Subject: Moving dome for driver research

Our road safety institute studies how drivers react in traffic. We need a driving simulator: a closed, dark dome with a real car and a wrap-round picture inside, which moves so that the driver feels braking, bends and bumps. We would take two a year, one for us and one for a partner institute.

We supply the car: 4.3 m long, 1.76 m wide, 1.45 m high, about 700 kg once stripped. People and their equipment add 250 kg. The picture should cover at least 220 degrees. The steering wheel should push back with 10 N m steadily and 25 N m in peaks.

Taken one at a time, we want 600 mm of rise in all, 400 mm each way forward and sideways, 20 degrees each way in roll and pitch, and 30 degrees each way in yaw. It should rise at 0.5 m/s and accelerate at 4 m/s² about mid-travel.

The hall gives a bay 10 m square with 7 m of headroom. Everything comes in through a door 3.5 m wide and 3.5 m high. The floor is a flat concrete slab that takes M24 anchors and 7 tonnes. We may change halls, so no pit and no cast foundations. Our movable stair reaches 2.2 m, so the dome's floor must park below that. The dome's door should leave 750 mm by 1.8 m clear.

The supply is 400 V three-phase. Our electrical department builds the control cabinet, whose cables end in two size 24B heavy-duty connectors. A stop button in the car and the dome's door must each stop the motion through two separate channels. If the mains fail, the dome must not sink. With 2.5 kW of heat inside, the air should stay within 10 degrees of the hall.

A steel fabricator with a small machine shop will build it. They have no foundry, and at this number they will make a few simple moulds at most.

# The design

**What has to move, and how hard**

I estimate 2.8 t for the platform with its shell, car and projectors. With 250 kg of people that is 3.05 t, with its centre of gravity about 1.2 m above the joints that carry it. Both figures must be checked on the first machine.

The car decides the plan. Its rounded corners sweep a radius of 2.22 m, so the screen stands at 2.27 m. The dome is 6.06 m across at its widest, over the ribs. That leaves about 590 mm between the screen frame and the wall flanges there, room for cables and for hands on the bolts.

**Six legs instead of stacked slides**

Two 800 mm slides, a turntable and a lifting, tilting stage would give the same motions. But each axis would carry all those above it, and their heights would add up under a floor that must park below 2.2 m. Six equal legs between two plates give all six motions from one repeated unit.

The feet stand in pairs on a 1,150 mm radius and the heads on 880 mm, so each leg spans 835 mm in plan. Legs of 1,410 to 2,010 mm then give:

- Rise: √(2,010² − 835²) − √(1,410² − 835²) = 692 mm.
- Level travel from mid-stroke (1,710 mm): d² + 2 × 835 d = 2,010² − 1,710², so d is about 510 mm in the worst direction.
- 20° of tilt moves a head joint 886 × sin 20° = 303 mm. The legs then run from about 1,450 to 1,980 mm.
- 30° of yaw takes the longest leg to 1,963 mm.

**Screws, with the motor folded back**

Hydraulic legs for 30 kN at 200 bar need 1,500 mm² each. At 600 mm/s, six of them draw 324 l/min, or 108 kW at the pump, and bring oil into a laboratory. I choose ball screws with six 11 kW servomotors.

A motor in line with the screw would add its 340 mm and save only the 96 mm belt casing. The shortest leg becomes 1,654 mm and the floor parks at about 2.26 m, out of the stair's reach. So the motor stands beside the tube and drives through a toothed belt, 32 to 48 teeth. The floor parks at 1.98 m.

The screw is 50 mm with a 20 mm lead. At 600 mm/s it turns at 1,800 rpm and the motor at 2,700 of its 3,000. A 10 mm lead would ask 5,400.

**Force in one leg**

At mid-stroke a leg leans so that 0.873 of its force acts upright and 0.488 level.

- Weight: 3,050 × 9.81 / (6 × 0.873) = 5.7 kN.
- A level 4 m/s² is 12.2 kN: up to 12.2 / (3 × 0.488) = 8.3 kN a leg.
- Its tipping moment: 12.2 × 1.2 / (3 × 0.873 × 0.886) = 6.3 kN.

Added without regard to sign, that is 20 kN. The motor gives 42 N m × 1.5 × 2π / 0.020 m × 0.88 = 17.4 kN lasting at standstill, and the drive limits the peak to 30 kN. The 20 kN take 48 N m at the motor, and spinning its own rotor about 18 N m more, within its 100 N m.

The 85 N m brake holds 85 × 1.5 × 2π / 0.020 = 40 kN at the screw, so a dead supply leaves the dome where it is.

The rod is C45 tube, 70 by 54 mm, ground and hard chromed. Taken as pinned over the full 2,010 mm, it buckles at π² × 210,000 × 761,000 / 2,010² = 390 kN. The honed aluminium tube is 150 by 120 mm.

**Twelve equal universal joints**

Each joint has two milled 42CrMo4 yokes, a cross block and hardened 30 mm pins in needle bearings rated at 40 kN static. At 30 kN each bearing takes 15 kN about 11 mm outside the block: 15,000 × 11 / 2,651 mm³ = 62 MPa in the pin. The yokes have a waist so that two can pass each other at full lift and swing.

**Standing without a foundation**

Accelerating 0.4 m off centre, the machine tips with 12.2 kN × 3.1 m + 30 kN × 0.4 m = 50 kN m. Joint blocks on bare floor plates would reach about 0.77 m out and resist with only 29 kN m, leaving the rest to anchors in tension. A steel stand 6.6 m long, with floor beams 2.11 m to each side, resists with 59 kN × 2.11 m = 124 kN m by weight alone. The M24 anchors then stop it from creeping.

Three tied joint plates form one welded base frame, drilled in a jig after welding, so the geometry does not depend on the hall floor.

**Through a 3.5 m door**

The stand comes in three sections with nine bolted splices; the largest is 2.65 by 4.52 m. The platform is a crown of girders, a hub and two welded halves, each 2.5 by 5.0 m. The projector frame also splits in two, 2.33 m deep and 2.90 m high.

The shell is 16 bays of 6 mm ABS V0, formed on three moulds: wall, skirt and roof. The wall's is two bays wide, for a left and a right panel. Rolled sheet metal cannot follow its double curve. Flanges of 12 mm sheet are bonded inside the edges and bolted together with M8. The recess for the door is cut from sheet and takes up two bays.

**Two machines a year**

Nearly all the steelwork is laser-cut plate and sawn or rolled hollow section, welded and painted. That asks for straight cuts, plain mitres and holes drilled in jigs. Milling and turning are left to the joints, the leg parts and a few small pieces such as the steering wheel's hub. The projector frame is aluminium tube, to keep weight low at the top.

**Picture, feel and air**

Five 50° screen panels make 250°, each with its own projector overhead. The steering wheel sits directly on a servomotor of 10 N m, 25 N m peak. A roof fan moves 1,000 m³/h from eight hooded inlets in the deck, so 2.5 kW warm the air by about 7.5 K.

**Cables and stops**

Motor cables loop round each foot to a connector box on the stand. The umbilical to the dome makes one slack turn under the platform, which follows the lift. Stop button and door switch each have two contacts. One set lies in series with the limit switches and two relays on a board in the box; the other runs on its own pair to the cabinet.

**Putting it together and keeping it running**

The order is stand, base frame, legs, crown, platform halves, deck, car, the two halves of the projector frame, door frame, walls two segments at a time, then roof. Pedals and steering are built as units and passed through the driver's window. Each belt comes out through a hatch with the leg in place.

**Check against the brief**

- Rise 692 mm for 600, level travel 510 mm for 400: met. Roll and pitch 20°, yaw 30°: met, one motion at a time.
- Speed: met, 0.66 m/s for 0.5 at the slowest point, the top.
- Acceleration 4 m/s² with 250 kg aboard: met by calculation, with 20 of 30 kN a leg, to be tested.
- Picture 250° for 220°, steering 10 and 25 N m: met.
- Headroom: met in use, 6.0 of 7 m at full lift. Met during assembly: lowered over the 4.6 m walls, the projector frame would pass 7.5 m with its top, and the crane's hook needs more. So its halves, with screens and projectors in, are set on the deck from either side before the door frame, with the top near 1.98 + 2.90 = 4.9 m. The highest lift is then the roof: its edge must clear the frame, so its crown passes near 5.5 m and leaves 1.5 m for slings and hook. The half on the door's side has only three posts and would tip over, so it hangs from the crane until it is screwed down and bolted to the other; the seven wall seams that lie behind the whole frame's seven posts are bolted on the bench, and whether the bolts of the other eight can be reached, behind the screen, has to be tried. Bay: met in use, about 4.1 of 5 m from the centre at 0.4 m and 20° together. The roof, 5.2 m across, cannot be bolted together beside the dome within the bay; floor outside it has to be asked of the institute.
- Door of the hall: met, no piece taken in lengthwise is over 2.90 m wide or high. Mass: about 6 t, 6.25 t with people, of 7 t: met, to be weighed.
- Parked floor 1.98 m, 1.99 m at the threshold, under the stair's 2.2 m: met as drawn; with the screw brakes and end dampers it has to be worked out anew. Dome door about 840 by 2,040 mm clear with the leaf open, for 750 by 1,800: met.
- 400 V and two 24B connectors: met.
- Holding without mains: met by calculation while the belts are whole; missed if one breaks, until each screw has a brake of its own. Two-channel stop: provided, to be tested with the cabinet.
- Air: 7.5 K, to be tested.
- Flat slab with M24 anchors, no pit: met.
- Workshop: no part made there is cast, and three moulds serve the whole shell: met. How the ABS sheets are heated and drawn over them has to be settled with the fabricator.
- Darkness: to be tested. The door's seal leaves out the threshold, over which the leaf stands 2 mm clear. A brush strip glued along the leaf's outer face hangs 6 mm down in front of the threshold and covers that gap.

Weak spots I cannot accept: the end buffers cannot stop a leg at full speed. Drive and brake must do it within 48 mm below the stroke and 38 mm above, at up to 0.6² / (2 × 0.038) = 4.7 m/s². End dampers that stop a leg from 0.6 m/s by themselves must replace the buffers; their travel, with the motor still pushing, has to be worked out and may lengthen the leg. The brake holds a leg only through its belt, whose life is to be tested. Each screw needs a spring-closed brake of its own that also closes when the belt breaks. Its place in the leg has to be worked out: it must leave the belt its way out through the hatch, and may raise the parked floor.

A weak spot I accept, as the brief asks for one motion at a time: the full ranges cannot be used together. The 5 mm deck plate will spring underfoot between its joists. That stays open: its sag under a person has to be worked out, and more joists or a thicker plate put in before release.

The model that follows has neither the end dampers, the screw brakes nor the stiffer deck yet; all three must be in it before release.

design.py (build123d, millimetres) builds the pieces and their assembly, and ends with product, the parts list, where each made piece names the folder of its shop programs. Its other words: bodies: what moves as one, the first standing still; joins: how the copies of a body hold; joints: a tree, each at 0 in the pose drawn; loops: pins that close a linkage; couples: gears, screws, belts and cables; cables: drawn only; order: each copy with the way it comes from, and how far; show: about six seconds of the product at work; stands: false if it is held, hung or bolted down; mounted: what a wall, door or bench holds; yearly: how many are made in a year; spec: the ratings, loads, sizes and flows of such a product; drives: what moves each axis; tools: tool points with their payload. Part 1 of 5:

FILE: design.py
"""Dome driving simulator on an electric hexapod, on its factory stand."""

from functools import cache
from math import acos, asin, atan2, cos, degrees, hypot, pi, radians, sin, sqrt, tan
from typing import NamedTuple

from build123d import *


class Tube(NamedTuple):
    """A stock hollow section; a round one has no height."""

    w: float
    h: float | None
    wall: float


class Cut(NamedTuple):
    """A sawn length along X; each end has a mitre (in plan) and a bevel (in elevation)."""

    tube: Tube
    length: float
    start: tuple = (0, 0)
    end: tuple = (0, 0)


class Arc(NamedTuple):
    """A rolled length of tube about Z, from the X axis on."""

    tube: Tube
    radius: float
    angle: float


class Strip(NamedTuple):
    """A rolled sheet about Z, centred on the X axis."""

    inside: float
    thick: float
    height: float
    angle: float


def around(radius, angle, z=0, side=0):
    """The point at that radius and angle, moved sideways along the tangent."""
    return Vector(radius, side, z).rotate(Axis.Z, angle)


# Screws: pitch, clearance hole, head diameter, key
METRIC = {3: (0.5, 3.4, 5.5, 2.5), 4: (0.7, 4.5, 7, 3), 5: (0.8, 5.5, 8.5, 4), 6: (1, 6.6, 10, 5), 8: (1.25, 9, 13, 6), 10: (1.5, 11, 16, 8), 12: (1.75, 13.5, 18, 10), 16: (2, 17.5, 24, 14), 20: (2.5, 22, 30, 17)}
LEAD_IN, EDGE_BREAK = 0.5, 0.5
BOND = 0.14  # glue line under a flange of the shell, and the sealing tape under the roof's edge
BUTT = 0.18  # glue line where a formed piece meets another edge to edge
FLAT_BOND = 0.1  # glue line of the pieces cut from flat sheet

# Hexapod
TURN = -42  # of the stand's long axis and the first pair of feet
FOOT_R, FOOT_SIDE, FOOT_Z = 1150, 150, 420
HEAD_R, HEAD_SIDE, HEAD_Z = 880, 105, 1570
LEG_SHORTEST, STROKE = 1410, 600  # at any six strokes, legs, motors and frames clear each other
MOTOR_CLOCK = 45  # the motor is turned outward from the leg's upright plane
PAIRS = [TURN + 120 * k for k in range(3)]
LEGS = [(pair, hand) for pair in PAIRS for hand in (1, -1)]
FEET = [around(FOOT_R, pair, FOOT_Z, hand * FOOT_SIDE) for pair, hand in LEGS]
HEADS = [around(HEAD_R, pair + 60 * hand, HEAD_Z, -hand * HEAD_SIDE) for pair, hand in LEGS]
LEG_L = (HEADS[0] - FEET[0]).length
OUT = LEG_L - LEG_SHORTEST

# Universal joints, twelve alike
YOKE_W, YOKE_H, YOKE_BASE, FORK_GAP, CHEEK, FORK_R = 64, 100, 24, 84, 22, 11
EYE_R, WAIST_W, WAIST_R = 30, 44, 60  # the waist lets two yokes pass at full lift and swing
WAIST_CENTRE = (WAIST_W / 2 + WAIST_R, -sqrt((EYE_R + WAIST_R) ** 2 - (WAIST_W / 2 + WAIST_R) ** 2))
YOKE_PITCH, YOKE_SINK_D, YOKE_SINK = 42, 20, 13
PIN_D, PIN_PRESS, PIN_REACH, STUB_L = 30, 0.05, 60, 44
CUP_D, CUP_L, CUP_WALL, CUP_PRESS = 37, 20, 1, 0.05  # a drawn cup is oversize until it is pressed in
THRUST_D, THRUST_T, CROSS_PLAY = 50, 1.5, 0.2
CROSS_W, CROSS_T, CROSS_CORNER = FORK_GAP - 2 * THRUST_T - CROSS_PLAY, 52, 12
YOKE_HOLES = [(x * YOKE_PITCH / 2, y * YOKE_PITCH / 2) for x in (-1, 1) for y in (-1, 1)]
CLOCKED_HOLES = [tuple(Vector(p).rotate(Axis.Z, MOTOR_CLOCK))[:2] for p in YOKE_HOLES]

# Belt drive; z runs along the leg from the lower cross, x toward the motor
BELT_PITCH, BELT_W, BELT_LINE, BELT_BACK = 8, 30, 0.7, 1.5  # HTD 8M
SCREW_TEETH, MOTOR_TEETH, MOTOR_X = 48, 32, 219  # a belt of 760
PULLEY_W, PULLEY_RIM = 38, 2  # only the motor's pulley has rims
KEY_W, KEY_H, KEY_L, KEY_CHAMFER, KEY_SUNK = 10, 8, 32, 0.5, 5  # DIN 6885
CASE_W, CASE_END, CASE_R, CASE_H, CASE_FLOOR = 200, 324, 25, 96, 20
ROOM_W, ROOM_END, ROOM_R = 140, 295, 20
CASE_SCREWS = [(x, s * y) for x, y in ((-60, 60), (80, 85), (309, 45)) for s in (-1, 1)]
CASE_DOWELS, DOWEL_D, DOWEL_L, DOWEL_SLOT = [(-85, 0), (309, 0)], 8, 20, 12
CASE_SINK_D, CASE_SINK = 18, 11
HATCH_X, HATCH_L, HATCH_W = 205, 160, 110  # the belt passes under the screw's pulley and out here, with the leg in place
COVER_L, COVER_W, COVER_T, COVER_TAP = 184, 192, 2, 12
COVER_SCREWS = [(HATCH_X + x * 70, y * 85) for x in (-1, 1) for y in (-1, 1)]
PLATE_T, PLATE_PILOT, PLATE_SINK_D, PLATE_SINK, SHAFT_HOLE = 25, 3, 14, 9, 60
PLATE_Z = YOKE_H + CASE_H
PULLEY_Z = PLATE_Z - 2 - PULLEY_W

# Servomotor, flange after IEC 60072: spigot 180, bolt circle 215, shaft 38 x 80
MOTOR_W, MOTOR_L, MOTOR_FLANGE, MOTOR_CAP_D, MOTOR_CAP = 190, 290, 16, 170, 50
MOTOR_SPIGOT, MOTOR_SPIGOT_L, MOTOR_PCD, MOTOR_SHAFT, MOTOR_SHAFT_L = 180, 4, 215, 38, 80
ROTOR_D, ROTOR_L, TENSION = 110, 160, 1  # the motor slides this far each way
MOTOR_Z = PLATE_Z + PLATE_T
MOTOR_WASHER = (13, 24, 2.5)  # ISO 7089, M12
MOTOR_HOLES = [tuple(around(MOTOR_PCD / 2, 45 + 90 * k))[:2] for k in range(4)]
SOCKET_X, SOCKET_Y, SOCKET_Z, PLUG_L = 125, 35, 240, 70
POWER_PLUG_D, ENCODER_PLUG_D, PLUG_NUT = 40, 23, 3  # M40 and M23

# Ball screw 50 x 20, its nut with a six-hole flange, and its thrust bearing
SCREW_D, SCREW_LEAD, SCREW_TOP, TIP_D, TIP_L, DRIVE_D = 50, 20, 1090, 25, 20, 32
NUT_D, NUT_L, NUT_FLANGE_D, NUT_FLANGE, NUT_PCD = 75, 100, 110, 16, 93
BEARING_BORE, BEARING_D, BEARING_L, BEARING_SPLIT, SHOULDER_D = 40, 100, 46, 76, 84
LOCK_NUT_D, LOCK_NUT_L = 62, 22
BUFFER_D, BUFFER_BORE, BUFFER_L, OVERRUN = 72, 49, 30, 48  # room to brake below the stroke, before the buffer is met
BEARING_Z = MOTOR_Z - PLATE_PILOT
NUT_Z = BEARING_Z + BEARING_L + BUFFER_L + OVERRUN + OUT

# Cylinder
TUBE_D, TUBE_BORE, TUBE_L, TUBE_PCD, TUBE_TAP = 150, 120, 865, 135, 22
PILOT_PLAY, HOUSING_L, HOUSING_SPIGOT = 0.1, 58, 6
NIP, HEAD_ROOM_D, HEAD_ROOM_Z = 0.3, 112, 54  # the housing stands off the plate, so that it clamps the bearing, and clears the nut's screws
NOSE_FLANGE, NOSE_L, NOSE_D, NOSE_SPIGOT = 22, 40, 110, 10
BUSH_D, BUSH_L, WIPER_D, WIPER_L, TOP_BUFFER_L = 75, 40, 80, 7, 20
TUBE_Z = BEARING_Z + HOUSING_L
TUBE_HOLES = [tuple(around(TUBE_PCD / 2, 30 + 60 * k))[:2] for k in range(6)]
NUT_HOLES = [tuple(around(NUT_PCD / 2, 30 + 60 * k))[:2] for k in range(6)]
PISTON_D, PISTON_BODY, PISTON_L, PISTON_NECK, PISTON_BORE_L, PISTON_TAP = 119, 70, 115, 92, 86, 22
GLIDE_T, GLIDE_W, GLIDE_AT, GLIDE_PLAY, GLIDE_GAP = 1.5, 15, (8, 47), 0.3, 8
GLIDE_D = TUBE_BORE - GLIDE_PLAY - 2 * GLIDE_T
MAGNET_D, MAGNET_L = 112, 24
ROD_D, ROD_BORE, ROD_L = 70, 54, 777
ROD_VENT_D, ROD_VENT_Z = 8, 8  # lets the rod breathe, and takes a pin spanner
WIPER_PRESS, WIPER_LIP = 0.3, 0.8
ROD_THREAD, ROD_PITCH, ROD_THREAD_L, RELIEF_D, RELIEF_W, LOCK_AT = 64, 2, 25, 61, 4, 14
ROD_END_D, ROD_END_L, ROD_END_SOCKET, ROD_END_TAP = 92, 60, 28, 22
STEADY_L, STEADY_PLAY, VENT_D, VENT_R = 28, 0.4, 6, 19.5
PISTON_Z = NUT_Z + NUT_FLANGE
ROD_Z = PISTON_Z + PISTON_L
SWITCH_D, SWITCH_L, SWITCH_AT = 12, 40, (144, 784)  # above the tube's foot; screwed in or out, each is set to trip at its end of the stroke
BREATHER_AT = 74  # with the leg parked, the nut is greased through this port

# Stand; x along its long beams. It travels in three welded sections, which are bolted together
STAND_L, STAND_W, FLANGE_W, FLANGE_T, WEB_T = 6600, 4220, 160, 10, 8
CENTRE_L, SPLICE_W, SPLICE_T, SPLICE_PITCH = 2500, 200, 20, (148, 170)
BEAM_L = (STAND_L - CENTRE_L) / 2
PAD_T, PAD_L, PAD_W = 25, 280, 480
STAND_TUBE = Tube(100, 250, 6)
WELD_PREP = 3
SOLE_L, SOLE_W, SOLE_T, ANCHOR_D, ANCHOR_Y = 200, 300, 10, 26, 115  # for M24 floor anchors
PAD_SOLE_W, PAD_SOLE_PITCH = 380, 300  # under the hexapod's feet
SOLE_AT = (-3000, -1890, -575, 575, 1890, 3000)
CROSS_AT = (-1890, -FOOT_R / 2, FOOT_R, 1890)
STRINGER_Y, BRACE_Y = FOOT_R * sin(radians(60)), 900
STIFFENER_W, STIFFENER_SNIPE = 70, 12
WEB_Z = SOLE_T + FLANGE_T
STAND_Z = WEB_Z + STAND_TUBE.h
WEB_Y = (STAND_W - WEB_T) / 2
CROSS_BEAM = Cut(STAND_TUBE, 2 * WEB_Y)
REAR_STRINGER, MIDDLE_STRINGER, FRONT_STRINGER = (Cut(STAND_TUBE, b - a - STAND_TUBE.w - splices * (SPLICE_T + PAD_T)) for a, b, splices in zip(CROSS_AT, CROSS_AT[1:], (1, 0, 1)))
SPLICE_HOLES = [(x * SPLICE_PITCH[0] / 2, y * SPLICE_PITCH[1] / 2) for x in (-1, 1) for y in (-1, 1)]
BRACE = Cut(STAND_TUBE, (WEB_Y - BRACE_Y) * sqrt(2), (45, 0), (-45, 0))
PAD_BOLTS = [(105, -200), (105, 200), (-105, -40), (-105, 40)]
JOINT_IN, JOINT_OUT, JOINT_W, TIE_AT = 260, 150, 560, 215  # the lower joint plate, and where its ties meet it
GROUND_TIE_TUBE = Tube(80, 40, 4)
GROUND_TIE = Cut(GROUND_TIE_TUBE, FOOT_R * sqrt(3) - 2 * (TIE_AT + 100))

# Connector box and its board
BOX_X, BOX_L, BOX_W, BOX_H, BOX_T, BOX_BEND = -200, 400, 320, 180, 4, 5
LID_T, LID_LIP, LID_BEND, LID_PLAY = 2, 30, 2, 0.5  # the lips spring in under their screws
LID_SCREWS, BOX_SCREWS = (-120, 120), (-150, 150)
GLANDS = {"power": (25, 16, 125), "encoder": (16, 9, 80), "switch": (12, 4, 45)}  # thread, cable, height
GLAND_X = (-70, 20, 110)
UMBILICAL_GLAND, UMBILICAL_D, GLAND_THREAD, LONG_THREAD = 40, 28, 8, 15
INLET_Y, INLET_Z, INLET_W, INLET_H, INLET_PITCH = 72, 100, 112, 35, (130, 35)  # heavy-duty connector, size 24B
LUG_HOLE, LUG_W, LUG_T, LUG_L, LUG_TUBE, LUG_BARREL = 6.4, 11, 2, 26, 6.8, 9  # ring terminal 10 mm2, M6
EARTH_X, EARTH_R = -105, 38  # the earth screws in the box and on the hub
BOARD_L, BOARD_W, BOARD_T, BOARD_X, BOARD_PITCH, STANDOFF_L = 160, 100, 1.6, 30, (150, 90), 12
TERMINAL_X, TERMINAL_Y, EDGE_TERMINAL_X, EDGE_TERMINAL_Y = (-45, 0, 45), 44, -74, (-22, 0, 22)
BOARD_HOLES = [(x * BOARD_PITCH[0] / 2, y * BOARD_PITCH[1] / 2) for x in (-1, 1) for y in (-1, 1)] + [(-14, y * 35) for y in (-1, 1)]

# Platform: two welded halves, bolted to each other, to the crown of girders and to the hub
HEAD_PAD_L, HEAD_PAD_W = 180, 380
CROWN_TUBE, RADIAL_TUBE, RIM_TUBE, TRUSS_TUBE, STRUT_TUBE = Tube(100, 180, 5), Tube(60, 100, 4), Tube(50, 100, 4), Tube(60, 60, 4), Tube(48.3, None, 3.2)
GIRDER_Z = HEAD_Z + YOKE_H + PAD_T
FRAME_Z = GIRDER_Z + CROWN_TUBE.h
DECK_Z, DECK_T = FRAME_Z + RADIAL_TUBE.h, 5
FLOOR_Z = DECK_Z + DECK_T
HUB_D, HUB_T, DECK_HOLE, RADIAL_IN = 500, 8, 100, 90
RIVET_HOLE, RIVET_HEAD, RIVET_L, RIVET_THREAD = 11, 14, 15, 8  # countersunk blind rivet nut M8, as set
RING_R, RING_Z, JOIST_R = 1330, 1620, (1330, 1950)
STRUT_LOW_SIDE, STRUT_HIGH_SIDE, STRUT_RISE = 440, 45, 295
DECK_EDGE, DECK_R, SEAT_R, POST_R, POST_SPREAD = 15, 350, (1010, 1190), 2300, 50  # screw circles
PARTING, END_PLATE_T = 112.5, 12  # where the halves of the platform and of the projector frame meet
TRUSS_PLATE_L, TRUSS_PLATE_HOLES = 140, [(-50, 0), (50, 0)]
RIM_PLATE, RIM_PLATE_HOLES = (95, 142), [(-50, 30), (0, -73)]
BOSS_D, BOSS_H, BOSS_SIDE, BEAM_LUG_T, HUB_BOSS_R = 40, 20, 60, 12, 215
AIR_R, AIR_D, AIR_H, AIR_CAP_D, AIR_FOOT_D, AIR_PCD, AIR_SKIN = 2200, 125, 70, 170, 210, 190, 2  # an air inlet in each deck panel

# Shell: wall segments and roof sectors with moulded ribs, bolted flange to flange, so that it travels in pieces and opens for the car.
DOME_R, DOME_Z, WALL_ARC, WALL = 3000, 3350, 3800, 6
BAND_R, BAND_Z, SKIRT_MID, GROOVE_LIP, GROOVE_FLOOR, GROOVE_TOP = 2520, 1990, (2700, 2100), (2850, 2240), (2820, 2335), 2410
SHOULDER_Z, SHOULDER_R, CREASE_R, CROWN_Z = 4470, 150, 50, 5090
BAY, SEAM_GAP = 22.5, 1
SKIRT_TOP, WALL_TOP = 2330, 4600  # skirt and wall meet at the bottom of the groove; the wall ends under the roof
RIB_H, RIB_FLAT, RIB_R, RIB_FLANK, RIB_ROOT, RIB_DEPTH, RIB_BEND = 30, 28, 45, 35, 35, 110, 130
RIB_FOOT, RIB_SKIRT, RIB_KNEE, RIB_SHOULDER, RIB_HEAD = (2490, 1985), (2712, 2082), (2890, 2235), (2855, 4495), (2600, 4552)  # the crest; its ends sink into the wall
SHORT_RIB_TIP, SHOULDER_RIB_TIP, RIB_RUN = (2960, 2950), (2915, 4090), 0.06  # a short rib follows that share of a long one's arc, then fades
SEAM_T, SEAM_W, SEAM_BOLT_IN = 12, 80, 48  # flanges
SEAM_FOOT, SEAM_KNEE, SEAM_SHOULDER, SEAM_HEAD = (2440, FLOOR_Z), (2740, 2290), (2770, 4400), (2490, 4525)  # a wall flange's free edge
SEAM_BOLT_Z, SKIRT_BOLT, SHOULDER_BOLT = range(2560, 4400, 350), (2680, 2155), (2640, 4500)
ROOF_TIP, ROOF_EAVE, CROWN_FLAT, ROOF_FLANGE, ROOF_BOLT_R = 230, 2620, 380, (420, 2470), range(550, 2400, 450)
EAVE_BOLT_R, EAVE_BOLTS = 2580, (-BAY / 3, 0, BAY / 3)
CROWN_D, CROWN_T, CROWN_BOLT_R = 640, 6, 280
FAN_D, FAN_H, FAN_COWL_D, FAN_FOOT_D, FAN_PCD, FAN_HUB_D = 250, 240, 350, 420, 390, 100
RIM_R = BAND_R - WALL - BOND
RIM_INSIDE = RIM_R - RIM_TUBE.w
WASHER_D, WASHER_T = 24, 2  # ISO 7093, M8
RIM_SCREW_Z, RIM_PITCH = FRAME_Z + RIM_TUBE.h / 2, BAY / 4

# Door
DOOR_X, DOOR_Y, DOOR_Z, DOOR_W, DOOR_H, DOOR_T, DOOR_GAP = 90, -2410, 1990, 900, 2050, 40, 4
DOOR_SKIN, DOOR_BEND, DOOR_OPEN = 3, 4.5, 100
JAMB_TUBE, STOP_W, SEAL_T, SEAL_SQUEEZE = Tube(50, 50, 3), 15, 6, 2
RECESS_W, RECESS_TOP, SPLAY = 984, 4200, 7
CHEEK_FLANGE, CHEEK_BOLT, CHEEK_BOLT_Z, DOORWAY_R = 80, 55, range(2200, 4100, 450), 6  # each cheek turns out into a flange, which is bolted to the frame
HINGE_D, HINGE_L, HINGE_PIN, HINGE_AT = 18, 100, 8, (2240, 3080, 3915)
LEVER_X, LEVER_Z, LEVER_L, LEVER_D, LEVER_OUT, LEVER_TURN = 495, 3070, 125, 20, 50, 90
ROSE_W, ROSE_H, ROSE_T, ROSE_DROP, ROSE_SCREWS, BARREL_D = 40, 220, 10, 60, (35, -150), 28
SPINDLE_D, SQUARE, TONGUE_L, TONGUE_W, TONGUE_T, TONGUE_GRIP = 18, 12, 70, 36, 8, 110
SQUARE_SHORT = 0.8  # so that the washer bears on the tongue
RAMP_H, RAMP_ANGLE = 4.5, 25  # draws the door onto its seal
TONGUE_WASHER = (6.4, 18, 1.6)  # ISO 7093, M6
INTERLOCK_X, THRESHOLD_W, THRESHOLD_T = 400, 200, 8
BRUSH_T, BRUSH_GRIP, BRUSH_AT, BRUSH_REACH, BRUSH_PLAY = 6, 20, 10, 18, 0.2  # its grip starts above the round edge of the leaf

# Projector frame, screen and car
HEADING = 135  # of the car, so that the door opens on the driver's side
FRAME_TUBE, HOOP_TUBE, RAFTER_TUBE = Tube(50, 50, 3), Tube(50, 100, 3), Tube(40, 40, 3)
SHOE_L, SHOE_W, SHOE_T = 140, 90, 8
SCREEN_Z, HOOP_Z, SCREEN_T, SCREEN_ANGLE = 2325, 4125, 2, 50
FRAME_PLATE_L, FRAME_PLATE_HOLES = 190, [(0, -72), (0, 72)]
TOP_RING_R, TOP_RING_Z = 950, 4780
PROJECTOR_W, PROJECTOR_L, PROJECTOR_H, PROJECTOR_TILT, PROJECTOR_DROP = 400, 380, 160, 35, 220
HANGER_R, HANGER_L, HANGER_W, HANGER_T, HANGER_BEND = 915, 250, 80, 5, 8
CAR_L, CAR_W, CAR_H, CAR_FLOOR, CAR_SKIN, CAR_CORNER = 4300, 1760, 1450, 160, 20, 400
WHEEL_D, WHEEL_W, WHEELBASE, TRACK = 630, 205, 2600, 1520
CAR_STAND_L, CAR_STAND_TUBE, KEY_HOLE = 230, Tube(80, CAR_FLOOR, 5), 16
DRIVER_X, DRIVER_Y, STOP_AT, CAR_INLET_X, CAR_INLET_D = 100, 370, (420, 0, 620), 1220, 50
CABIN_Z = CAR_FLOOR + CAR_SKIN
SUPPLY_L, SUPPLY_W, SUPPLY_H, SENSOR_W = 140, 400, 300, 60

# Cockpit; the column's z runs from the motor's flange toward the driver, its x upward
COLUMN_AT, COLUMN_RAKE = (680, DRIVER_Y, 780), 22
STEER_W, STEER_D, STEER_L, STEER_FLANGE, STEER_SPIGOT, STEER_PCD = 130, 120, 190, 12, 110, 145  # servomotor frame 130
STEER_SHAFT, STEER_SHAFT_L, STEER_COLLAR_D, STEER_COLLAR = 22, 55, 30, 8
STEER_KEY, STEER_KEY_SUNK, STEER_KEY_Z = 6, 3.5, 32  # DIN 6885
BRACKET_W, BRACKET_L, BRACKET_H, BRACKET_DROP, BRACKET_T, BRACKET_BEND = 210, 135, 160, 90, 5, 8
BRACKET_HOLES = [(side * 85, z) for side in (-1, 1) for z in (-40, -110)]
WHEEL_HUB_D, WHEEL_HUB_L, WHEEL_FLANGE_D, WHEEL_FLANGE, WHEEL_PILOT_D, WHEEL_PILOT, WHEEL_PCD = 44, 50, 84, 12, 50, 3, 70  # steering wheel pattern 6 x 70
HAND_WHEEL_D, HAND_WHEEL_GRIP, HAND_WHEEL_DISH, SPOKE_W, SPOKE_T = 370, 30, 90, 40, 4
END_WASHER = (6.6, 30, 3)
PEDAL_PLATE_AT, PEDAL_PLATE, PEDAL_PLATE_PITCH, PEDAL_Y = (1000, 300, CABIN_Z), (240, 300, 8), (200, 265), (-60, 60)  # accelerator, brake
PEDAL_L, PEDAL_W, PEDAL_T, PEDAL_PITCH, PEDAL_PIVOT, PEDAL_HUB_D, PEDAL_HUB_W = 200, 90, 5, (170, 70), (-45, 0, 35), 50, 30
TREADLE_L, TREADLE_W, TREADLE_RAKE, PEDAL_TRAVEL = 210, 70, 55, 18


def wall_r(z):
    """The outside radius of the barrel at that height."""
    return DOME_R - WALL_ARC + sqrt(WALL_ARC**2 - (z - DOME_Z) ** 2)


ROOF_ARC = (wall_r(SHOULDER_Z) ** 2 + (CROWN_Z - SHOULDER_Z) ** 2) / (2 * (CROWN_Z - SHOULDER_Z))
ROOF_CENTRE = CROWN_Z - ROOF_ARC
FLAT_Z = ROOF_CENTRE + sqrt(ROOF_ARC**2 - CROWN_FLAT**2)
RIM_HOLES = [RIM_PITCH * (k + 0.5) for k in range(16)]
WALL_BOLTS = [SKIRT_BOLT, *[(wall_r(z) - SEAM_BOLT_IN, z) for z in SEAM_BOLT_Z], SHOULDER_BOLT]
LINTEL_BOLTS = [(r, z) for r, z in WALL_BOLTS if z > RECESS_TOP]
ROOF_BOLTS = [(r, ROOF_CENTRE + sqrt((ROOF_ARC - SEAM_W / 2) ** 2 - r**2)) for r in ROOF_BOLT_R]
FAN_HOLES = [tuple(around(FAN_PCD / 2, 90 * k))[:2] for k in range(4)]
AIR_HOLES = [tuple(around(AIR_PCD / 2, 120 * k))[:2] for k in range(3)]
SCREEN = Strip(POST_R - FRAME_TUBE.w / 2 - SCREEN_T - FLAT_BOND, SCREEN_T, HOOP_Z - SCREEN_Z, SCREEN_ANGLE - 0.05)

# The recess's cheeks, each seen from the dome's axis with its plane turned along x: distance of the visible face, and where its bend begins
CHEEK_Y = {hand: (RECESS_W / 2 + hand * DOOR_X) * cos(radians(SPLAY)) + DOOR_Y * sin(radians(SPLAY)) for hand in (-1, 1)}
CHEEK_TURN = 90 + SPLAY
CHEEK_SETBACK = 2 * WALL * tan(radians(CHEEK_TURN / 2))
CHEEK_X = {hand: (RECESS_W / 2 + hand * DOOR_X) * sin(radians(SPLAY)) - DOOR_Y * cos(radians(SPLAY)) + CHEEK_SETBACK for hand in (-1, 1)}
CHEEK_H = RECESS_TOP - WALL - FLOOR_Z


def end_trim(radius, tube):
    """The angle that an end plate takes from a rolled tube."""
    return degrees(asin(END_PLATE_T / (radius - tube.w / 2)))


def half_of(cut):
    """A mitred length from its start to the end plate at its middle."""
    return Cut(cut.tube, cut.length / 2 - END_PLATE_T, cut.start)


OCTAGON = tan(radians(22.5))
SHORT_GIRDER = Cut(CROWN_TUBE, HEAD_PAD_W, (30, 0), (-30, 0))
LONG_GIRDER = Cut(CROWN_TUBE, HEAD_R * sqrt(3) - HEAD_PAD_W / 2, (30, 0), (-30, 0))
RADIAL_BEAM = Cut(RADIAL_TUBE, sqrt(RIM_INSIDE**2 - (RADIAL_TUBE.w / 2) ** 2) - RADIAL_IN)
RIM_MID = RIM_R - RIM_TUBE.w / 2
RIM = Arc(RIM_TUBE, RIM_MID, 90 - end_trim(RIM_MID, RIM_TUBE))
RING_FLAT = RING_R * cos(radians(22.5))
RING_BAR = Cut(TRUSS_TUBE, 2 * RING_FLAT * OCTAGON, (22.5, 0), (-22.5, 0))
INNER_JOIST, OUTER_JOIST = (Cut(TRUSS_TUBE, 2 * r * sin(radians(22.5)) - RADIAL_TUBE.w / cos(radians(22.5)), (22.5, 0), (-22.5, 0)) for r in JOIST_R)
HALF_INNER_JOIST, HALF_OUTER_JOIST, HALF_RING_BAR = map(half_of, (INNER_JOIST, OUTER_JOIST, RING_BAR))
TRUSS_POST = Cut(TRUSS_TUBE, FRAME_Z - RING_Z - TRUSS_TUBE.h / 2)
STRUT_FOOT = Vector(RING_FLAT + TRUSS_TUBE.w / 2, STRUT_LOW_SIDE, RING_Z)
STRUT_HEAD = Vector(sqrt(RIM_INSIDE**2 - (STRUT_HIGH_SIDE + 26) ** 2), STRUT_HIGH_SIDE, RING_Z + STRUT_RISE)
STRUT_SLANT = (STRUT_HEAD - STRUT_FOOT).get_angle(Vector(1, 0, 0))
STRUT = Cut(STRUT_TUBE, (STRUT_HEAD - STRUT_FOOT).length, (0, -STRUT_SLANT), (0, -STRUT_SLANT))
SEAM_HOLES = [(r, s * DECK_EDGE) for r in (DECK_R, *SEAT_R) for s in (-1, 1)] + [(POST_R + s * POST_SPREAD, s * DECK_EDGE) for s in (-1, 1)]
DECK_HOLES = [tuple(around(r, -22.5 if side > 0 else 22.5, 0, side))[:2] for r, side in SEAM_HOLES]

FRAME_POST = Cut(FRAME_TUBE, HOOP_Z - HOOP_TUBE.h / 2 - FLOOR_Z - SHOE_T)
HOOP = Arc(HOOP_TUBE, POST_R, 90 - end_trim(POST_R, HOOP_TUBE))
RAIL_TRIM = degrees(asin(FRAME_TUBE.w / 2 / (POST_R - FRAME_TUBE.w / 2)))
SCREEN_RAIL = Arc(FRAME_TUBE, POST_R, 45 - 2 * RAIL_TRIM)
HALF_RAIL = Arc(FRAME_TUBE, POST_R, 22.5 - RAIL_TRIM - end_trim(POST_R, FRAME_TUBE))
END_RAIL = Arc(FRAME_TUBE, POST_R, 2.5 * SCREEN_ANGLE - 90 - RAIL_TRIM)
TOP_RING = Arc(FRAME_TUBE, TOP_RING_R, 180 - 2 * end_trim(TOP_RING_R, FRAME_TUBE))
RAFTER_RUN = sqrt((POST_R - FRAME_TUBE.w / 2) ** 2 - (RAFTER_TUBE.w / 2) ** 2) - TOP_RING_R - FRAME_TUBE.w / 2
RAFTER_RISE = TOP_RING_Z - HOOP_Z - HOOP_TUBE.h / 4
RAFTER_SLOPE = degrees(atan2(RAFTER_RISE, RAFTER_RUN))
RAFTER = Cut(RAFTER_TUBE, hypot(RAFTER_RUN, RAFTER_RISE), (0, -RAFTER_SLOPE), (0, -RAFTER_SLOPE))
CAR_STAND = Cut(CAR_STAND_TUBE, CAR_STAND_L)
SEAT_MID = sum(SEAT_R) / 2
SEAT_HOLES = [(r - SEAT_MID, s * DECK_EDGE) for r in SEAT_R for s in (-1, 1)]
STEER_HOLES = [tuple(around(STEER_PCD / 2, 45 + 90 * k))[:2] for k in range(4)]
WHEEL_HOLES = [tuple(around(WHEEL_PCD / 2, 60 * k))[:2] for k in range(6)]
PEDAL_HOLES, PEDAL_PLATE_HOLES = ([(x * pitch[0] / 2, y * pitch[1] / 2) for x in (-1, 1) for y in (-1, 1)] for pitch in (PEDAL_PITCH, PEDAL_PLATE_PITCH))
PEDAL_TAPS = [(x, side + y) for side in PEDAL_Y for x, y in PEDAL_HOLES]

OPENING_W, OPENING_TOP = DOOR_W + 2 * DOOR_GAP, DOOR_Z + DOOR_H + DOOR_GAP
JAMB_Z = FLOOR_Z + THRESHOLD_T
JAMB = Cut(JAMB_TUBE, OPENING_TOP - JAMB_Z)
DOOR_HEAD = Cut(JAMB_TUBE, OPENING_W + 2 * JAMB_TUBE.w)
JAMB_FLANGE_W = RECESS_W / 2 + CHEEK_FLANGE - DOOR_HEAD.length / 2
STOP_T = JAMB_TUBE.h - DOOR_T - SEAL_T + SEAL_SQUEEZE
HEAD_STOP_L = OPENING_W - 2 * STOP_W
HINGE_XY = (DOOR_X - DOOR_W / 2 - DOOR_GAP / 2, DOOR_Y - HINGE_D / 2 - 1)

# Turned pieces: (radius, z) along the outside and along the bore
PILOT_R = (TUBE_BORE - PILOT_PLAY) / 2
HOUSING_TOP = HOUSING_L + HOUSING_SPIGOT
HOUSING_OUTSIDE = [(TUBE_D / 2 - LEAD_IN, NIP), (TUBE_D / 2, NIP + LEAD_IN), (TUBE_D / 2, HOUSING_L), (PILOT_R, HOUSING_L), (PILOT_R, HOUSING_TOP - 1), (PILOT_R - 1, HOUSING_TOP)]
BEARING_SEAT = [(BEARING_D / 2 + LEAD_IN, NIP), (BEARING_D / 2, NIP + LEAD_IN), (BEARING_D / 2, BEARING_L), (SHOULDER_D / 2, BEARING_L)]
HEAD_ROOM = [(SHOULDER_D / 2, HEAD_ROOM_Z), (HEAD_ROOM_D / 2, HEAD_ROOM_Z), (HEAD_ROOM_D / 2, HOUSING_TOP)]
NOSE_OUTSIDE = [(PILOT_R - 1, -NOSE_SPIGOT), (PILOT_R, 1 - NOSE_SPIGOT), (PILOT_R, 0), (TUBE_D / 2, 0), (TUBE_D / 2, NOSE_FLANGE - LEAD_IN), (TUBE_D / 2 - LEAD_IN, NOSE_FLANGE), (NOSE_D / 2, NOSE_FLANGE), (NOSE_D / 2, NOSE_L - 3), (NOSE_D / 2 - 3, NOSE_L)]
NOSE_BORE = [(BUSH_D / 2 + LEAD_IN, -NOSE_SPIGOT), (BUSH_D / 2, LEAD_IN - NOSE_SPIGOT), (BUSH_D / 2, NOSE_L - WIPER_L), (WIPER_D / 2, NOSE_L - WIPER_L), (WIPER_D / 2, NOSE_L - LEAD_IN), (WIPER_D / 2 + LEAD_IN, NOSE_L)]
TUBE_OUTSIDE = [(TUBE_D / 2, 0), (TUBE_D / 2, TUBE_L)]
TUBE_INSIDE = [(TUBE_BORE / 2 + 1, 0), (TUBE_BORE / 2, 1), (TUBE_BORE / 2, TUBE_L - 1), (TUBE_BORE / 2 + 1, TUBE_L)]
PISTON_OUTSIDE = [(PISTON_D / 2 - 1, 0), (PISTON_D / 2, 1), (PISTON_D / 2, PISTON_BODY), (PISTON_NECK / 2, PISTON_BODY), (PISTON_NECK / 2, PISTON_L - 1), (PISTON_NECK / 2 - 1, PISTON_L)]
NUT_SEAT = (NUT_D + PILOT_PLAY) / 2
PISTON_BORE = [(NUT_SEAT + LEAD_IN, 0), (NUT_SEAT, LEAD_IN), (NUT_SEAT, PISTON_BORE_L), (ROD_THREAD / 2, PISTON_BORE_L), (ROD_THREAD / 2, PISTON_L)]
ROD_HALF = [(ROD_THREAD / 2 - 1.5, -ROD_THREAD_L), (ROD_THREAD / 2, 1.5 - ROD_THREAD_L), (ROD_THREAD / 2, 0), (ROD_D / 2 - LEAD_IN, 0), (ROD_D / 2, 2)]
ROD_OUTSIDE = ROD_HALF + [(r, ROD_L - z) for r, z in ROD_HALF[::-1]]
ROD_INSIDE = [(ROD_BORE / 2, -ROD_THREAD_L), (ROD_BORE / 2, ROD_L + ROD_THREAD_L)]
ROD_END_OUTSIDE = [(ROD_END_D / 2 - 3, 0), (ROD_END_D / 2, 3), (ROD_END_D / 2, ROD_END_L - 1), (ROD_END_D / 2 - 1, ROD_END_L)]
ROD_END_HOLE, ROD_END_RELIEF = 30, ROD_THREAD + 1
ROD_END_BORE = [(ROD_THREAD / 2, 0), (ROD_THREAD / 2, ROD_END_SOCKET), (ROD_END_HOLE / 2, ROD_END_SOCKET), (ROD_END_HOLE / 2, ROD_END_L)]
STEADY_R = (ROD_BORE - STEADY_PLAY) / 2
STEADY_OUTSIDE = [(STEADY_R - 1, 0), (STEADY_R, 1), (STEADY_R, STEADY_L - 2), (STEADY_R - 2, STEADY_L)]
STEADY_BORE = [(TIP_D / 2 + LEAD_IN, 0), (TIP_D / 2 + 0.05, LEAD_IN), (TIP_D / 2 + 0.05, TIP_L), (METRIC[10][1] / 2, TIP_L), (METRIC[10][1] / 2, STEADY_L)]
WHEEL_HUB_TOP, WHEEL_PILOT_R = WHEEL_HUB_L + WHEEL_PILOT, (WHEEL_PILOT_D - PILOT_PLAY) / 2
WHEEL_HUB_BACK = [(WHEEL_HUB_D / 2 - 1, 0), (WHEEL_HUB_D / 2, 1), (WHEEL_HUB_D / 2, WHEEL_HUB_L - 2 * WHEEL_FLANGE), (WHEEL_HUB_D / 2 + 6, WHEEL_HUB_L - WHEEL_FLANGE), (WHEEL_FLANGE_D / 2 - 1, WHEEL_HUB_L - WHEEL_FLANGE), (WHEEL_FLANGE_D / 2, WHEEL_HUB_L - WHEEL_FLANGE + 1)]
WHEEL_HUB_FRONT = [(WHEEL_FLANGE_D / 2, WHEEL_HUB_L - 1), (WHEEL_FLANGE_D / 2 - 1, WHEEL_HUB_L), (WHEEL_PILOT_R, WHEEL_HUB_L), (WHEEL_PILOT_R, WHEEL_HUB_TOP - LEAD_IN), (WHEEL_PILOT_R - LEAD_IN, WHEEL_HUB_TOP)]
WHEEL_HUB_BORE = [(STEER_SHAFT / 2 + LEAD_IN, 0), (STEER_SHAFT / 2, LEAD_IN), (STEER_SHAFT / 2, WHEEL_HUB_TOP)]
STEER_KEYWAY = STEER_SHAFT / 2 + STEER_KEY - STEER_KEY_SUNK + 0.3


def pin_outside(length):
    return [(PIN_D / 2 - 1, 0), (PIN_D / 2, 1), (PIN_D / 2, length - 1), (PIN_D / 2 - 1, length)]


# ---------------------------------------------------------------- features

UP = (Align.CENTER, Align.CENTER, Align.MIN)
DOWN = (Align.CENTER, Align.CENTER, Align.MAX)
CORNER = (Align.MIN, Align.MIN, Align.MIN)


def half_section(outside, bore=None):
    """The section of a turned piece, in the XZ plane."""
    bore = bore or [(0, outside[0][1]), (0, outside[-1][1])]
    with BuildSketch(Plane.XZ) as section:
        Polygon(*outside, *bore[::-1], align=None)
    return section.sketch


def sleeve(bore, diameter, length, z=0, edge=0):
    with BuildPart() as ring:
        with BuildSketch(Plane.XY.offset(z)):
            Circle(diameter / 2)
            Circle(bore / 2, mode=Mode.SUBTRACT)
        extrude(amount=length)
        if edge:
            chamfer(ring.edges().filter_by(GeomType.CIRCLE), edge)
    return ring.part


def tapped(d, depth):
    """A blind tapped hole down from z = 0, with the tap drill three pitches deeper."""
    pitch = METRIC[d][0]
    core, bottom = (d - pitch) / 2, depth + 3 * pitch
    with BuildPart() as hole:
        revolve(half_section([(0, -bottom - core / tan(radians(59))), (core, -bottom), (core, -depth), (d / 2, -depth), (d / 2, 0)], [(0, 0)]), Axis.Z)
    return hole.part


def radial(radius, angle, z):
    """A place on a cylinder about Z, with its own z pointing outward."""
    return Plane(around(radius, angle, z), x_dir=(0, 0, 1), z_dir=around(1, angle)).location


def tube_section(tube, plane):
    with BuildSketch(plane) as section:
        if tube.h is None:
            Circle(tube.w / 2)
            Circle(tube.w / 2 - tube.wall, mode=Mode.SUBTRACT)
        else:
            RectangleRounded(tube.w, tube.h, 2 * tube.wall)
            RectangleRounded(tube.w - 2 * tube.wall, tube.h - 2 * tube.wall, tube.wall, mode=Mode.SUBTRACT)
    return section.sketch


def sawn(cut):
    with BuildPart() as bar:
        extrude(tube_section(cut.tube, Plane.YZ.offset(-cut.tube.w)), cut.length + 2 * cut.tube.w)
        for x, (mitre, bevel), keep in ((0, cut.start, Keep.TOP), (cut.length, cut.end, Keep.BOTTOM)):
            split(bisect_by=Plane((x, 0, 0), z_dir=(1, -tan(radians(mitre)), -tan(radians(bevel)))), keep=keep)
    return bar.part


def weld_ready(cut):
    """Sawn, and chamfered for the weld at the top and bottom of each end."""
    with BuildPart() as bar:
        add(sawn(cut))
        for x, (mitre, _), out in ((0, cut.start, -1), (cut.length, cut.end, 1)):
            for up in (-1, 1):
                split(bisect_by=Plane((x, 0, up * (cut.tube.h / 2 - WELD_PREP)), z_dir=around(out, -mitre, up)), keep=Keep.BOTTOM)
    return bar.part


def rolled(arc):
    with BuildPart() as bow:
        revolve(tube_section(arc.tube, Plane((arc.radius, 0, 0), x_dir=(1, 0, 0), z_dir=(0, -1, 0))), Axis.Z, arc.angle)
    return bow.part


def curved(strip):
    with BuildPart() as band:
        with BuildSketch(Plane.XZ.rotated((0, 0, -strip.angle / 2))):
            with Locations((strip.inside + strip.thick / 2, 0)):
                Rectangle(strip.thick, strip.height)
        revolve(axis=Axis.Z, revolution_arc=strip.angle)
    return band.part


def channel(width, height, thick, bend, length, plane):
    """A sheet bent to a U, open upward, with its outside bottom on z = 0."""
    with BuildPart() as bent:
        with BuildSketch(plane):
            with Locations((0, height)):
                RectangleRounded(width, 2 * height, bend + thick)
                RectangleRounded(width - 2 * thick, 2 * (height - thick), bend, mode=Mode.SUBTRACT)
                Rectangle(width, height, align=(Align.CENTER, Align.MIN), mode=Mode.SUBTRACT)
        extrude(amount=length / 2, both=True)
    return bent.part


def tray(length, width, height, thick, bend):
    """A sheet with four walls bent up. The reliefs at its corners, which are filled before painting, are drawn open."""
    relief = 2 * (bend + thick + 1)
    with BuildPart() as bent:
        add(channel(length, height, thick, bend, width - relief, Plane.XZ))
        add(channel(width, height, thick, bend, length - relief, Plane.YZ))
    return bent.part


def cap_screw(d, length):
    """ISO 4762."""
    head, key = METRIC[d][2:]
    with BuildPart() as screw:
        Cylinder(head / 2, d, align=UP)
        Cylinder(d / 2, length, align=DOWN)
        chamfer([screw.edges().sort_by(Axis.Z)[k] for k in (0, -1)], d / 20)
        with BuildSketch(Plane.XY.offset(d)):
            RegularPolygon(key / 2, 6, major_radius=False)
        extrude(amount=-0.55 * d, mode=Mode.SUBTRACT)
    return screw.part


def button_screw(d, length):
    """ISO 7380."""
    rim, height = 0.875 * d, 0.55 * d
    with BuildPart() as screw:
        revolve(half_section([(d / 2 - 0.6, -length), (d / 2, 0.6 - length), (d / 2, 0), (rim, 0), (rim, 0.15 * height), (0.75 * rim, 0.65 * height), (0.42 * rim, height)]), Axis.Z)
        with BuildSketch(Plane.XY.offset(height)):
            RegularPolygon(0.31 * d, 6, major_radius=False)
        extrude(amount=-0.6 * height, mode=Mode.SUBTRACT)
    return screw.part


def flange_head(height):
    """The hexagon and flange of an M8 bolt or nut."""
    with BuildPart() as head:
        with BuildSketch():
            RegularPolygon(6.5, 6, major_radius=False)
        extrude(amount=height)
        Cylinder(9, 1.5, align=UP)
    return head.part


def flange_bolt(length):
    """DIN 6921, M8."""
    with BuildPart() as bolt:
        add(flange_head(8.1))
        Cylinder(4, length, align=DOWN)
        chamfer(bolt.edges().sort_by(Axis.Z)[0], 0.8)
    return bolt.part


def make_flange_nut():
    """DIN 6926, M8."""
    with BuildPart() as nut:
        add(flange_head(9.4))
        Hole(4)
    return nut.part


def holed_plate(length, width, thick, holes, d, corner=5):
    with BuildPart() as plate:
        with BuildSketch():
            RectangleRounded(length, width, corner)
            with Locations(*holes):
                Circle(d / 2, mode=Mode.SUBTRACT)
        extrude(amount=thick)
    return plate.part


def dressed_plate(length, width, thick, holes=(), d=0, corner=0):
    """Too large to tumble: its edges are broken by grinding."""
    with BuildPart() as plate:
        Box(length, width, thick, align=UP)
        if corner:
            chamfer(plate.edges().filter_by(Axis.Z), corner)
        chamfer(plate.edges().filter_by(Plane.XY), EDGE_BREAK)
        if holes:
            with Locations(*holes):
                Hole(d / 2)
    return plate.part


def hooded_vent(bore, height, hood, foot, holes, screw):
    """A stack on a flange, under a hood that shuts out the light."""
    stack = 0.6 * height
    with BuildPart() as vent:
        add(sleeve(bore, foot, AIR_SKIN))
        with Locations(*holes):
            Hole(METRIC[screw][1] / 2)
        add(sleeve(bore, bore + 2 * AIR_SKIN, stack))
        add(sleeve(hood - 2 * AIR_SKIN, hood, height / 2, height / 2))
        with Locations((0, 0, height)):
            Cylinder(hood / 2, AIR_SKIN, align=DOWN)
        with Locations((0, 0, stack)), PolarLocations((bore + hood) / 4, 3, 60):
            Box((hood - bore) / 2 - AIR_SKIN, AIR_SKIN, stack - height / 2, align=DOWN)
    return vent.part


# ---------------------------------------------------------------- stand


def make_sole_plate():
    with BuildPart() as plate:
        with BuildSketch():
            RectangleRounded(SOLE_L, SOLE_W, 15)
            with Locations((0, -ANCHOR_Y), (0, ANCHOR_Y)):
                Circle(ANCHOR_D / 2, mode=Mode.SUBTRACT)
        extrude(amount=SOLE_T)
    return plate.part


def make_pad_sole():
    anchors = [(x * PAD_SOLE_PITCH / 2, y * PAD_SOLE_PITCH / 2) for x in (-1, 1) for y in (-1, 1)]
    return dressed_plate(PAD_SOLE_W, PAD_SOLE_W, WEB_Z, anchors, ANCHOR_D, 12)


def make_beam_flange():
    return dressed_plate(BEAM_L, FLANGE_W, FLANGE_T)


def make_beam_web():
    return dressed_plate(BEAM_L - SPLICE_T, STAND_TUBE.h, WEB_T)


def make_centre_flange():
    return dressed_plate(CENTRE_L, FLANGE_W, FLANGE_T)


def make_centre_web():
    return dressed_plate(CENTRE_L - 2 * PAD_T, STAND_TUBE.h, WEB_T)


def make_splice_plate():
    return holed_plate(SPLICE_W, STAND_TUBE.h, SPLICE_T, SPLICE_HOLES, METRIC[16][1])


def make_splice_pad():
    return holed_plate(SPLICE_W, STAND_TUBE.h, PAD_T, SPLICE_HOLES, 16)  # M16


def make_stiffener():
    with BuildPart() as stiffener:
        with BuildSketch() as outline:
            Rectangle(STIFFENER_W, STAND_TUBE.h, align=(Align.MIN, Align.CENTER))
            chamfer(outline.vertices().group_by(Axis.X)[0], STIFFENER_SNIPE)
        extrude(amount=WEB_T)
    return stiffener.part


def make_cross_beam():
    return sawn(CROSS_BEAM)


def make_rear_stringer():
    return weld_ready(REAR_STRINGER)


def make_middle_stringer():
    return weld_ready(MIDDLE_STRINGER)


def make_box_stringer():
    with BuildPart() as stringer:
        add(weld_ready(MIDDLE_STRINGER))
        with Locations(*BOX_TAPS):
            Hole(3, 2 * STAND_TUBE.wall)  # M6
    return stringer.part


def make_front_stringer():
    return weld_ready(FRONT_STRINGER)


def make_brace():
    return weld_ready(BRACE)


def make_stand_pad():
    return dressed_plate(PAD_L, PAD_W, PAD_T, PAD_BOLTS, 20, 12)  # M20


def make_lower_joint_plate():
    with BuildPart() as plate:
        with BuildSketch():
            with Locations((JOINT_OUT, 0)):
                Rectangle(JOINT_IN + JOINT_OUT, JOINT_W, align=(Align.MAX, Align.CENTER))
            for hand in (-1, 1):  # the corners are cut square to the ties
                with Locations(Rot(0, 0, 150 * hand) * Pos(TIE_AT + 100, 0)):
                    Rectangle(JOINT_W, JOINT_W, align=(Align.MIN, Align.CENTER), mode=Mode.SUBTRACT)
            with Locations(*PAD_BOLTS):
                Circle(METRIC[20][1] / 2, mode=Mode.SUBTRACT)
            with Locations(*FOOT_TAPS):
                Circle(6, mode=Mode.SUBTRACT)  # M12
        extrude(amount=PAD_T)
        chamfer(plate.edges().filter_by(GeomType.LINE).filter_by(Plane.XY), EDGE_BREAK)
    return plate.part


def make_ground_tie():
    return sawn(GROUND_TIE)


def make_connector_box():
    with BuildPart() as box:
        add(tray(BOX_L, BOX_W, BOX_H, BOX_T, BOX_BEND))
        for at, thread in BOX_WALL_TAPS:
            with Locations(at):
                Hole(thread / 2, 2 * BOX_T)
        with Locations(*INLETS):
            Box(INLET_W, INLET_H, 4 * BOX_T, mode=Mode.SUBTRACT)
        with Locations(*[(x, 0, BOX_T) for x in (*BOX_SCREWS, EARTH_X)]):
            Hole(METRIC[6][1] / 2, 2 * BOX_T)
        with Locations(*[(BOARD_X + x, y, BOX_T) for x, y in BOARD_HOLES]):
            Hole(1.5, 2 * BOX_T)  # M3
    return box.part


def make_box_lid():
    """Drawn as it is bent, with its lips up."""
    with BuildPart() as lid:
        add(channel(LID_W, LID_LIP, LID_T, LID_BEND, BOX_L, Plane.YZ))
        for side in (-1, 1):  # broken edges
            split(bisect_by=Plane((side * BOX_L / 2, 0, EDGE_BREAK), z_dir=(side, 0, -1)), keep=Keep.BOTTOM)
            split(bisect_by=Plane((0, side * LID_W / 2, LID_LIP - EDGE_BREAK), z_dir=(0, side, 1)), keep=Keep.BOTTOM)
        with Locations((0, 0, LID_T)):
            Hole(UMBILICAL_GLAND / 2 + 0.25)
        with Locations(*[Pos(x, 0, LID_SCREW_Z) * Rot(90, 0, 0) for x in LID_SCREWS]):
            Hole(METRIC[4][1] / 2)
    return lid.part


def make_stop_chain_board():
    with BuildPart() as board:
        with BuildSketch():
            RectangleRounded(BOARD_L, BOARD_W, 3)
            with Locations(*BOARD_HOLES):
                Circle(1.6, mode=Mode.SUBTRACT)
        extrude(amount=BOARD_T)
    return board.part


def make_standoff():
    with BuildPart() as standoff:
        with BuildSketch():
            RegularPolygon(2.75, 6, major_radius=False)
        extrude(amount=STANDOFF_L)
        Cylinder(1.5, BOX_T, align=DOWN)
        with Locations((0, 0, STANDOFF_L)):
            Hole(1.5, 7)
    return standoff.part


def make_gland(thread, cable, length=GLAND_THREAD):
    with BuildPart() as gland:
        with BuildSketch():
            RegularPolygon(0.6 * thread, 6, major_radius=False)
        extrude(amount=5)
        revolve(half_section([(thread / 2, -length), (thread / 2, 7), (0.58 * thread, 7), (0.58 * thread, 12 + thread / 2), (0.45 * thread, 16 + thread / 2)]), Axis.Z)
        Hole(cable / 2 + 0.25)
    return gland.part


def make_gland_nut():
    with BuildPart() as nut:
        with BuildSketch():
            RegularPolygon(23, 6, major_radius=False)
            Circle(UMBILICAL_GLAND / 2, mode=Mode.SUBTRACT)
        extrude(amount=5)
    return nut.part


def make_earth_lug():
    """The wire leaves along x."""
    end = LUG_L - LUG_W / 2
    with BuildPart() as lug:
        with BuildSketch():
            Circle(LUG_W / 2)
            Rectangle(end - LUG_BARREL + 1, LUG_W, align=(Align.MIN, Align.CENTER))
            Circle(LUG_HOLE / 2, mode=Mode.SUBTRACT)
        extrude(amount=LUG_T)
        with BuildSketch(Plane.YZ.offset(end)):
            with Locations((0, LUG_TUBE / 2 + 0.1)):
                Circle(LUG_TUBE / 2)
                Circle(LUG_TUBE / 2 - 1, mode=Mode.SUBTRACT)
        extrude(amount=-LUG_BARREL)
    return lug.part


def make_cabinet_connector():
    with BuildPart() as connector:
        with BuildSketch():
            RectangleRounded(INLET_PITCH[0] + 10, INLET_PITCH[1] + 11, 4)
            with GridLocations(*INLET_PITCH, 2, 2):
                Circle(METRIC[4][1] / 2, mode=Mode.SUBTRACT)
        extrude(amount=5)
        with BuildSketch(Plane.XY.offset(-20)):
            RectangleRounded(INLET_W - 2, INLET_H - 2, 4)
        extrude(amount=50)
        with BuildSketch(Plane.XY.offset(30)):  # the keyed mouth
            Rectangle(INLET_W - 10, INLET_H - 10)
            with Locations((-INLET_W / 4, INLET_H / 2 - 5)):
                Rectangle(6, 6, mode=Mode.SUBTRACT)
        extrude(amount=-15, mode=Mode.SUBTRACT)
    return connector.part


# ---------------------------------------------------------------- universal joint


def yoke_outline():
    x, z = WAIST_CENTRE
    eye = Vector(x, z) * EYE_R / (EYE_R + WAIST_R)
    foot = (YOKE_W / 2, z - sqrt(WAIST_R**2 - (x - YOKE_W / 2) ** 2))
    with BuildSketch(Plane.XZ) as outline:
        with BuildLine():
            ThreePointArc((-eye.X, eye.Y), (0, EYE_R), eye)
            flank = [ThreePointArc(eye, (WAIST_W / 2, z), foot), Line(foot, (YOKE_W / 2, -YOKE_H))]
            mirror(flank, about=Plane.YZ)
            Line((-YOKE_W / 2, -YOKE_H), (YOKE_W / 2, -YOKE_H))
        make_face()
    return outline.sketch

def make_yoke():
    """The pin runs along Y through the origin; the base looks down."""
    with BuildPart() as yoke:
        extrude(yoke_outline(), FORK_GAP / 2 + CHEEK, both=True)
        with BuildSketch(Plane.YZ):
            RectangleRounded(FORK_GAP, 2 * (YOKE_H - YOKE_BASE), FORK_R)
        extrude(amount=YOKE_W, both=True, mode=Mode.SUBTRACT)
        for hand in (-1, 1):
            with Locations(Pos(0, hand * (FORK_GAP / 2 + CHEEK), 0) * Rot(-90 * hand, 0, 0)):
                CounterSinkHole(CUP_D / 2, CUP_D / 2 + LEAD_IN, 2 * CHEEK, 90)
        with Locations(*[(x, y, YOKE_BASE - YOKE_H) for x, y in YOKE_HOLES]):
            CounterBoreHole(METRIC[12][1] / 2, YOKE_SINK_D / 2, YOKE_SINK, YOKE_BASE)
    return yoke.part


def cross_outline():
    with BuildSketch() as outline:
        Rectangle(CROSS_W, CROSS_W)
        chamfer(outline.vertices(), CROSS_CORNER)
    return outline.sketch


def make_cross_block():
    with BuildPart() as block:
        extrude(cross_outline(), CROSS_T / 2, both=True)
        with Locations(*[radial(CROSS_W / 2, 90 * k, 0) for k in range(4)]):
            CounterSinkHole((PIN_D - PIN_PRESS) / 2, (PIN_D - PIN_PRESS) / 2 + LEAD_IN, CROSS_W / 2, 90)
    return block.part


def make_cross_pin():
    with BuildPart() as pin:
        revolve(half_section(pin_outside(2 * PIN_REACH)), Axis.Z)
    return pin.part


def make_stub_pin():
    with BuildPart() as pin:
        revolve(half_section(pin_outside(STUB_L)), Axis.Z)
    return pin.part


def make_thrust_washer():
    return sleeve(PIN_D + 0.2, THRUST_D, THRUST_T)


def make_needle_cup():
    """To the sizes of BK3020, open toward -z."""
    with BuildPart() as cup:
        Cylinder((CUP_D + CUP_PRESS) / 2, CUP_L, align=UP)
        chamfer(cup.edges().filter_by(GeomType.CIRCLE), LEAD_IN)
        with Locations((0, 0, CUP_WALL)):
            Cylinder(CUP_D / 2 - CUP_WALL, CUP_L - 2 * CUP_WALL, align=UP, mode=Mode.SUBTRACT)
        Cylinder(PIN_D / 2 + 0.5, CUP_WALL, align=UP, mode=Mode.SUBTRACT)
    return cup.part


def make_needle_cage():
    return sleeve(PIN_D + 0.02, CUP_D - 2 * CUP_WALL - 0.06, CUP_L - 2 * CUP_WALL - 0.2, CUP_WALL + 0.1)  # needles drawn as a ring


# ---------------------------------------------------------------- leg


def case_outline(width, end, corner):
    with BuildSketch() as outline:
        Rectangle(end, width, align=(Align.MIN, Align.CENTER))
        fillet(outline.vertices().group_by(Axis.X)[-1], corner)
        Circle(width / 2)
    return outline.sketch


def dowel_slot():
    """The second dowel only clocks the casing."""
    with BuildSketch() as slot:
        with Locations(CASE_DOWELS[1]):
            SlotOverall(DOWEL_SLOT, DOWEL_D + PILOT_PLAY)
    return slot.sketch


def hatch_outline():
    with BuildSketch() as outline:
        with Locations((HATCH_X, 0)):
            RectangleRounded(HATCH_L, HATCH_W, ROOM_R)
    return outline.sketch


def make_belt_casing():
    with BuildPart() as casing:
        extrude(case_outline(CASE_W, CASE_END, CASE_R), CASE_H)
        chamfer(casing.edges().filter_by(Plane.XY), EDGE_BREAK)
        extrude(Pos(0, 0, CASE_FLOOR) * case_outline(ROOM_W, ROOM_END, ROOM_R), CASE_H, mode=Mode.SUBTRACT)
        with Locations(*[Pos(x, y, 0) * Rot(180, 0, 0) for x, y in CASE_SCREWS]):
            CounterBoreHole(METRIC[10][1] / 2, CASE_SINK_D / 2, CASE_SINK)
        with Locations(*CLOCKED_HOLES):
            Hole(6)  # M12
        extrude(hatch_outline(), CASE_FLOOR, mode=Mode.SUBTRACT)
        with Locations(*[Pos(x, y, 0) * Rot(180, 0, 0) for x, y in COVER_SCREWS]):
            add(tapped(6, COVER_TAP), mode=Mode.SUBTRACT)
        with Locations((*CASE_DOWELS[0], CASE_H)):
            Hole(DOWEL_D / 2, DOWEL_L / 2 + 2)
        extrude(Pos(0, 0, CASE_H) * dowel_slot(), -DOWEL_L / 2 - 2, mode=Mode.SUBTRACT)
    return casing.part


def make_belt_cover():
    with BuildPart() as cover:
        with BuildSketch():
            with Locations((HATCH_X, 0)):
                RectangleRounded(COVER_L, COVER_W, 10)
            with Locations(*COVER_SCREWS):
                Circle(METRIC[6][1] / 2, mode=Mode.SUBTRACT)
        extrude(amount=COVER_T)
    return cover.part


def motor_seat():
    """The motor's spigot slides in it to tighten the belt."""
    with BuildSketch() as seat:
        with Locations((MOTOR_X, 0)):
            SlotCenterToCenter(2 * TENSION, MOTOR_SPIGOT + 2 * PILOT_PLAY)
    return seat.sketch


def make_motor_plate():
    with BuildPart() as plate:
        extrude(case_outline(CASE_W, CASE_END, CASE_R), PLATE_T)
        chamfer(plate.edges().filter_by(Plane.XY), EDGE_BREAK)
        extrude(Pos(0, 0, PLATE_T) * motor_seat(), -MOTOR_SPIGOT_L - 0.5, mode=Mode.SUBTRACT)
        with Locations((0, 0, PLATE_T)):
            CounterBoreHole(SHOULDER_D / 2, (TUBE_D + PILOT_PLAY) / 2, PLATE_PILOT)
        with Locations((MOTOR_X, 0)):
            Hole(SHAFT_HOLE / 2)
        with Locations(*[Pos(x, y, 0) * Rot(180, 0, 0) for x, y in TUBE_HOLES]):
            CounterBoreHole(METRIC[8][1] / 2, PLATE_SINK_D / 2, PLATE_SINK)
        with Locations(*[(MOTOR_X + x, y) for x, y in MOTOR_HOLES]):
            Hole(6)  # M12
        with Locations(*CASE_SCREWS):
            Hole(5)  # M10
        with Locations(*[Pos(x, y, 0) * Rot(180, 0, 0) for x, y in CASE_DOWELS]):
            Hole(DOWEL_D / 2, DOWEL_L / 2)
    return plate.part


def make_dowel():
    with BuildPart() as dowel:
        Cylinder(DOWEL_D / 2, DOWEL_L, align=UP)
        chamfer(dowel.edges().filter_by(GeomType.CIRCLE), 0.8)
    return dowel.part


def make_bearing_housing():
    with BuildPart() as housing:
        revolve(half_section(HOUSING_OUTSIDE, BEARING_SEAT + HEAD_ROOM), Axis.Z)
        with Locations(*TUBE_HOLES):
            Hole(METRIC[8][1] / 2)
    return housing.part


def make_thrust_bearing_outer_ring():
    return sleeve(BEARING_SPLIT, BEARING_D, BEARING_L, edge=0.6)


def make_thrust_bearing_inner_ring():
    return sleeve(BEARING_BORE, BEARING_SPLIT - 0.06, BEARING_L, edge=0.6)
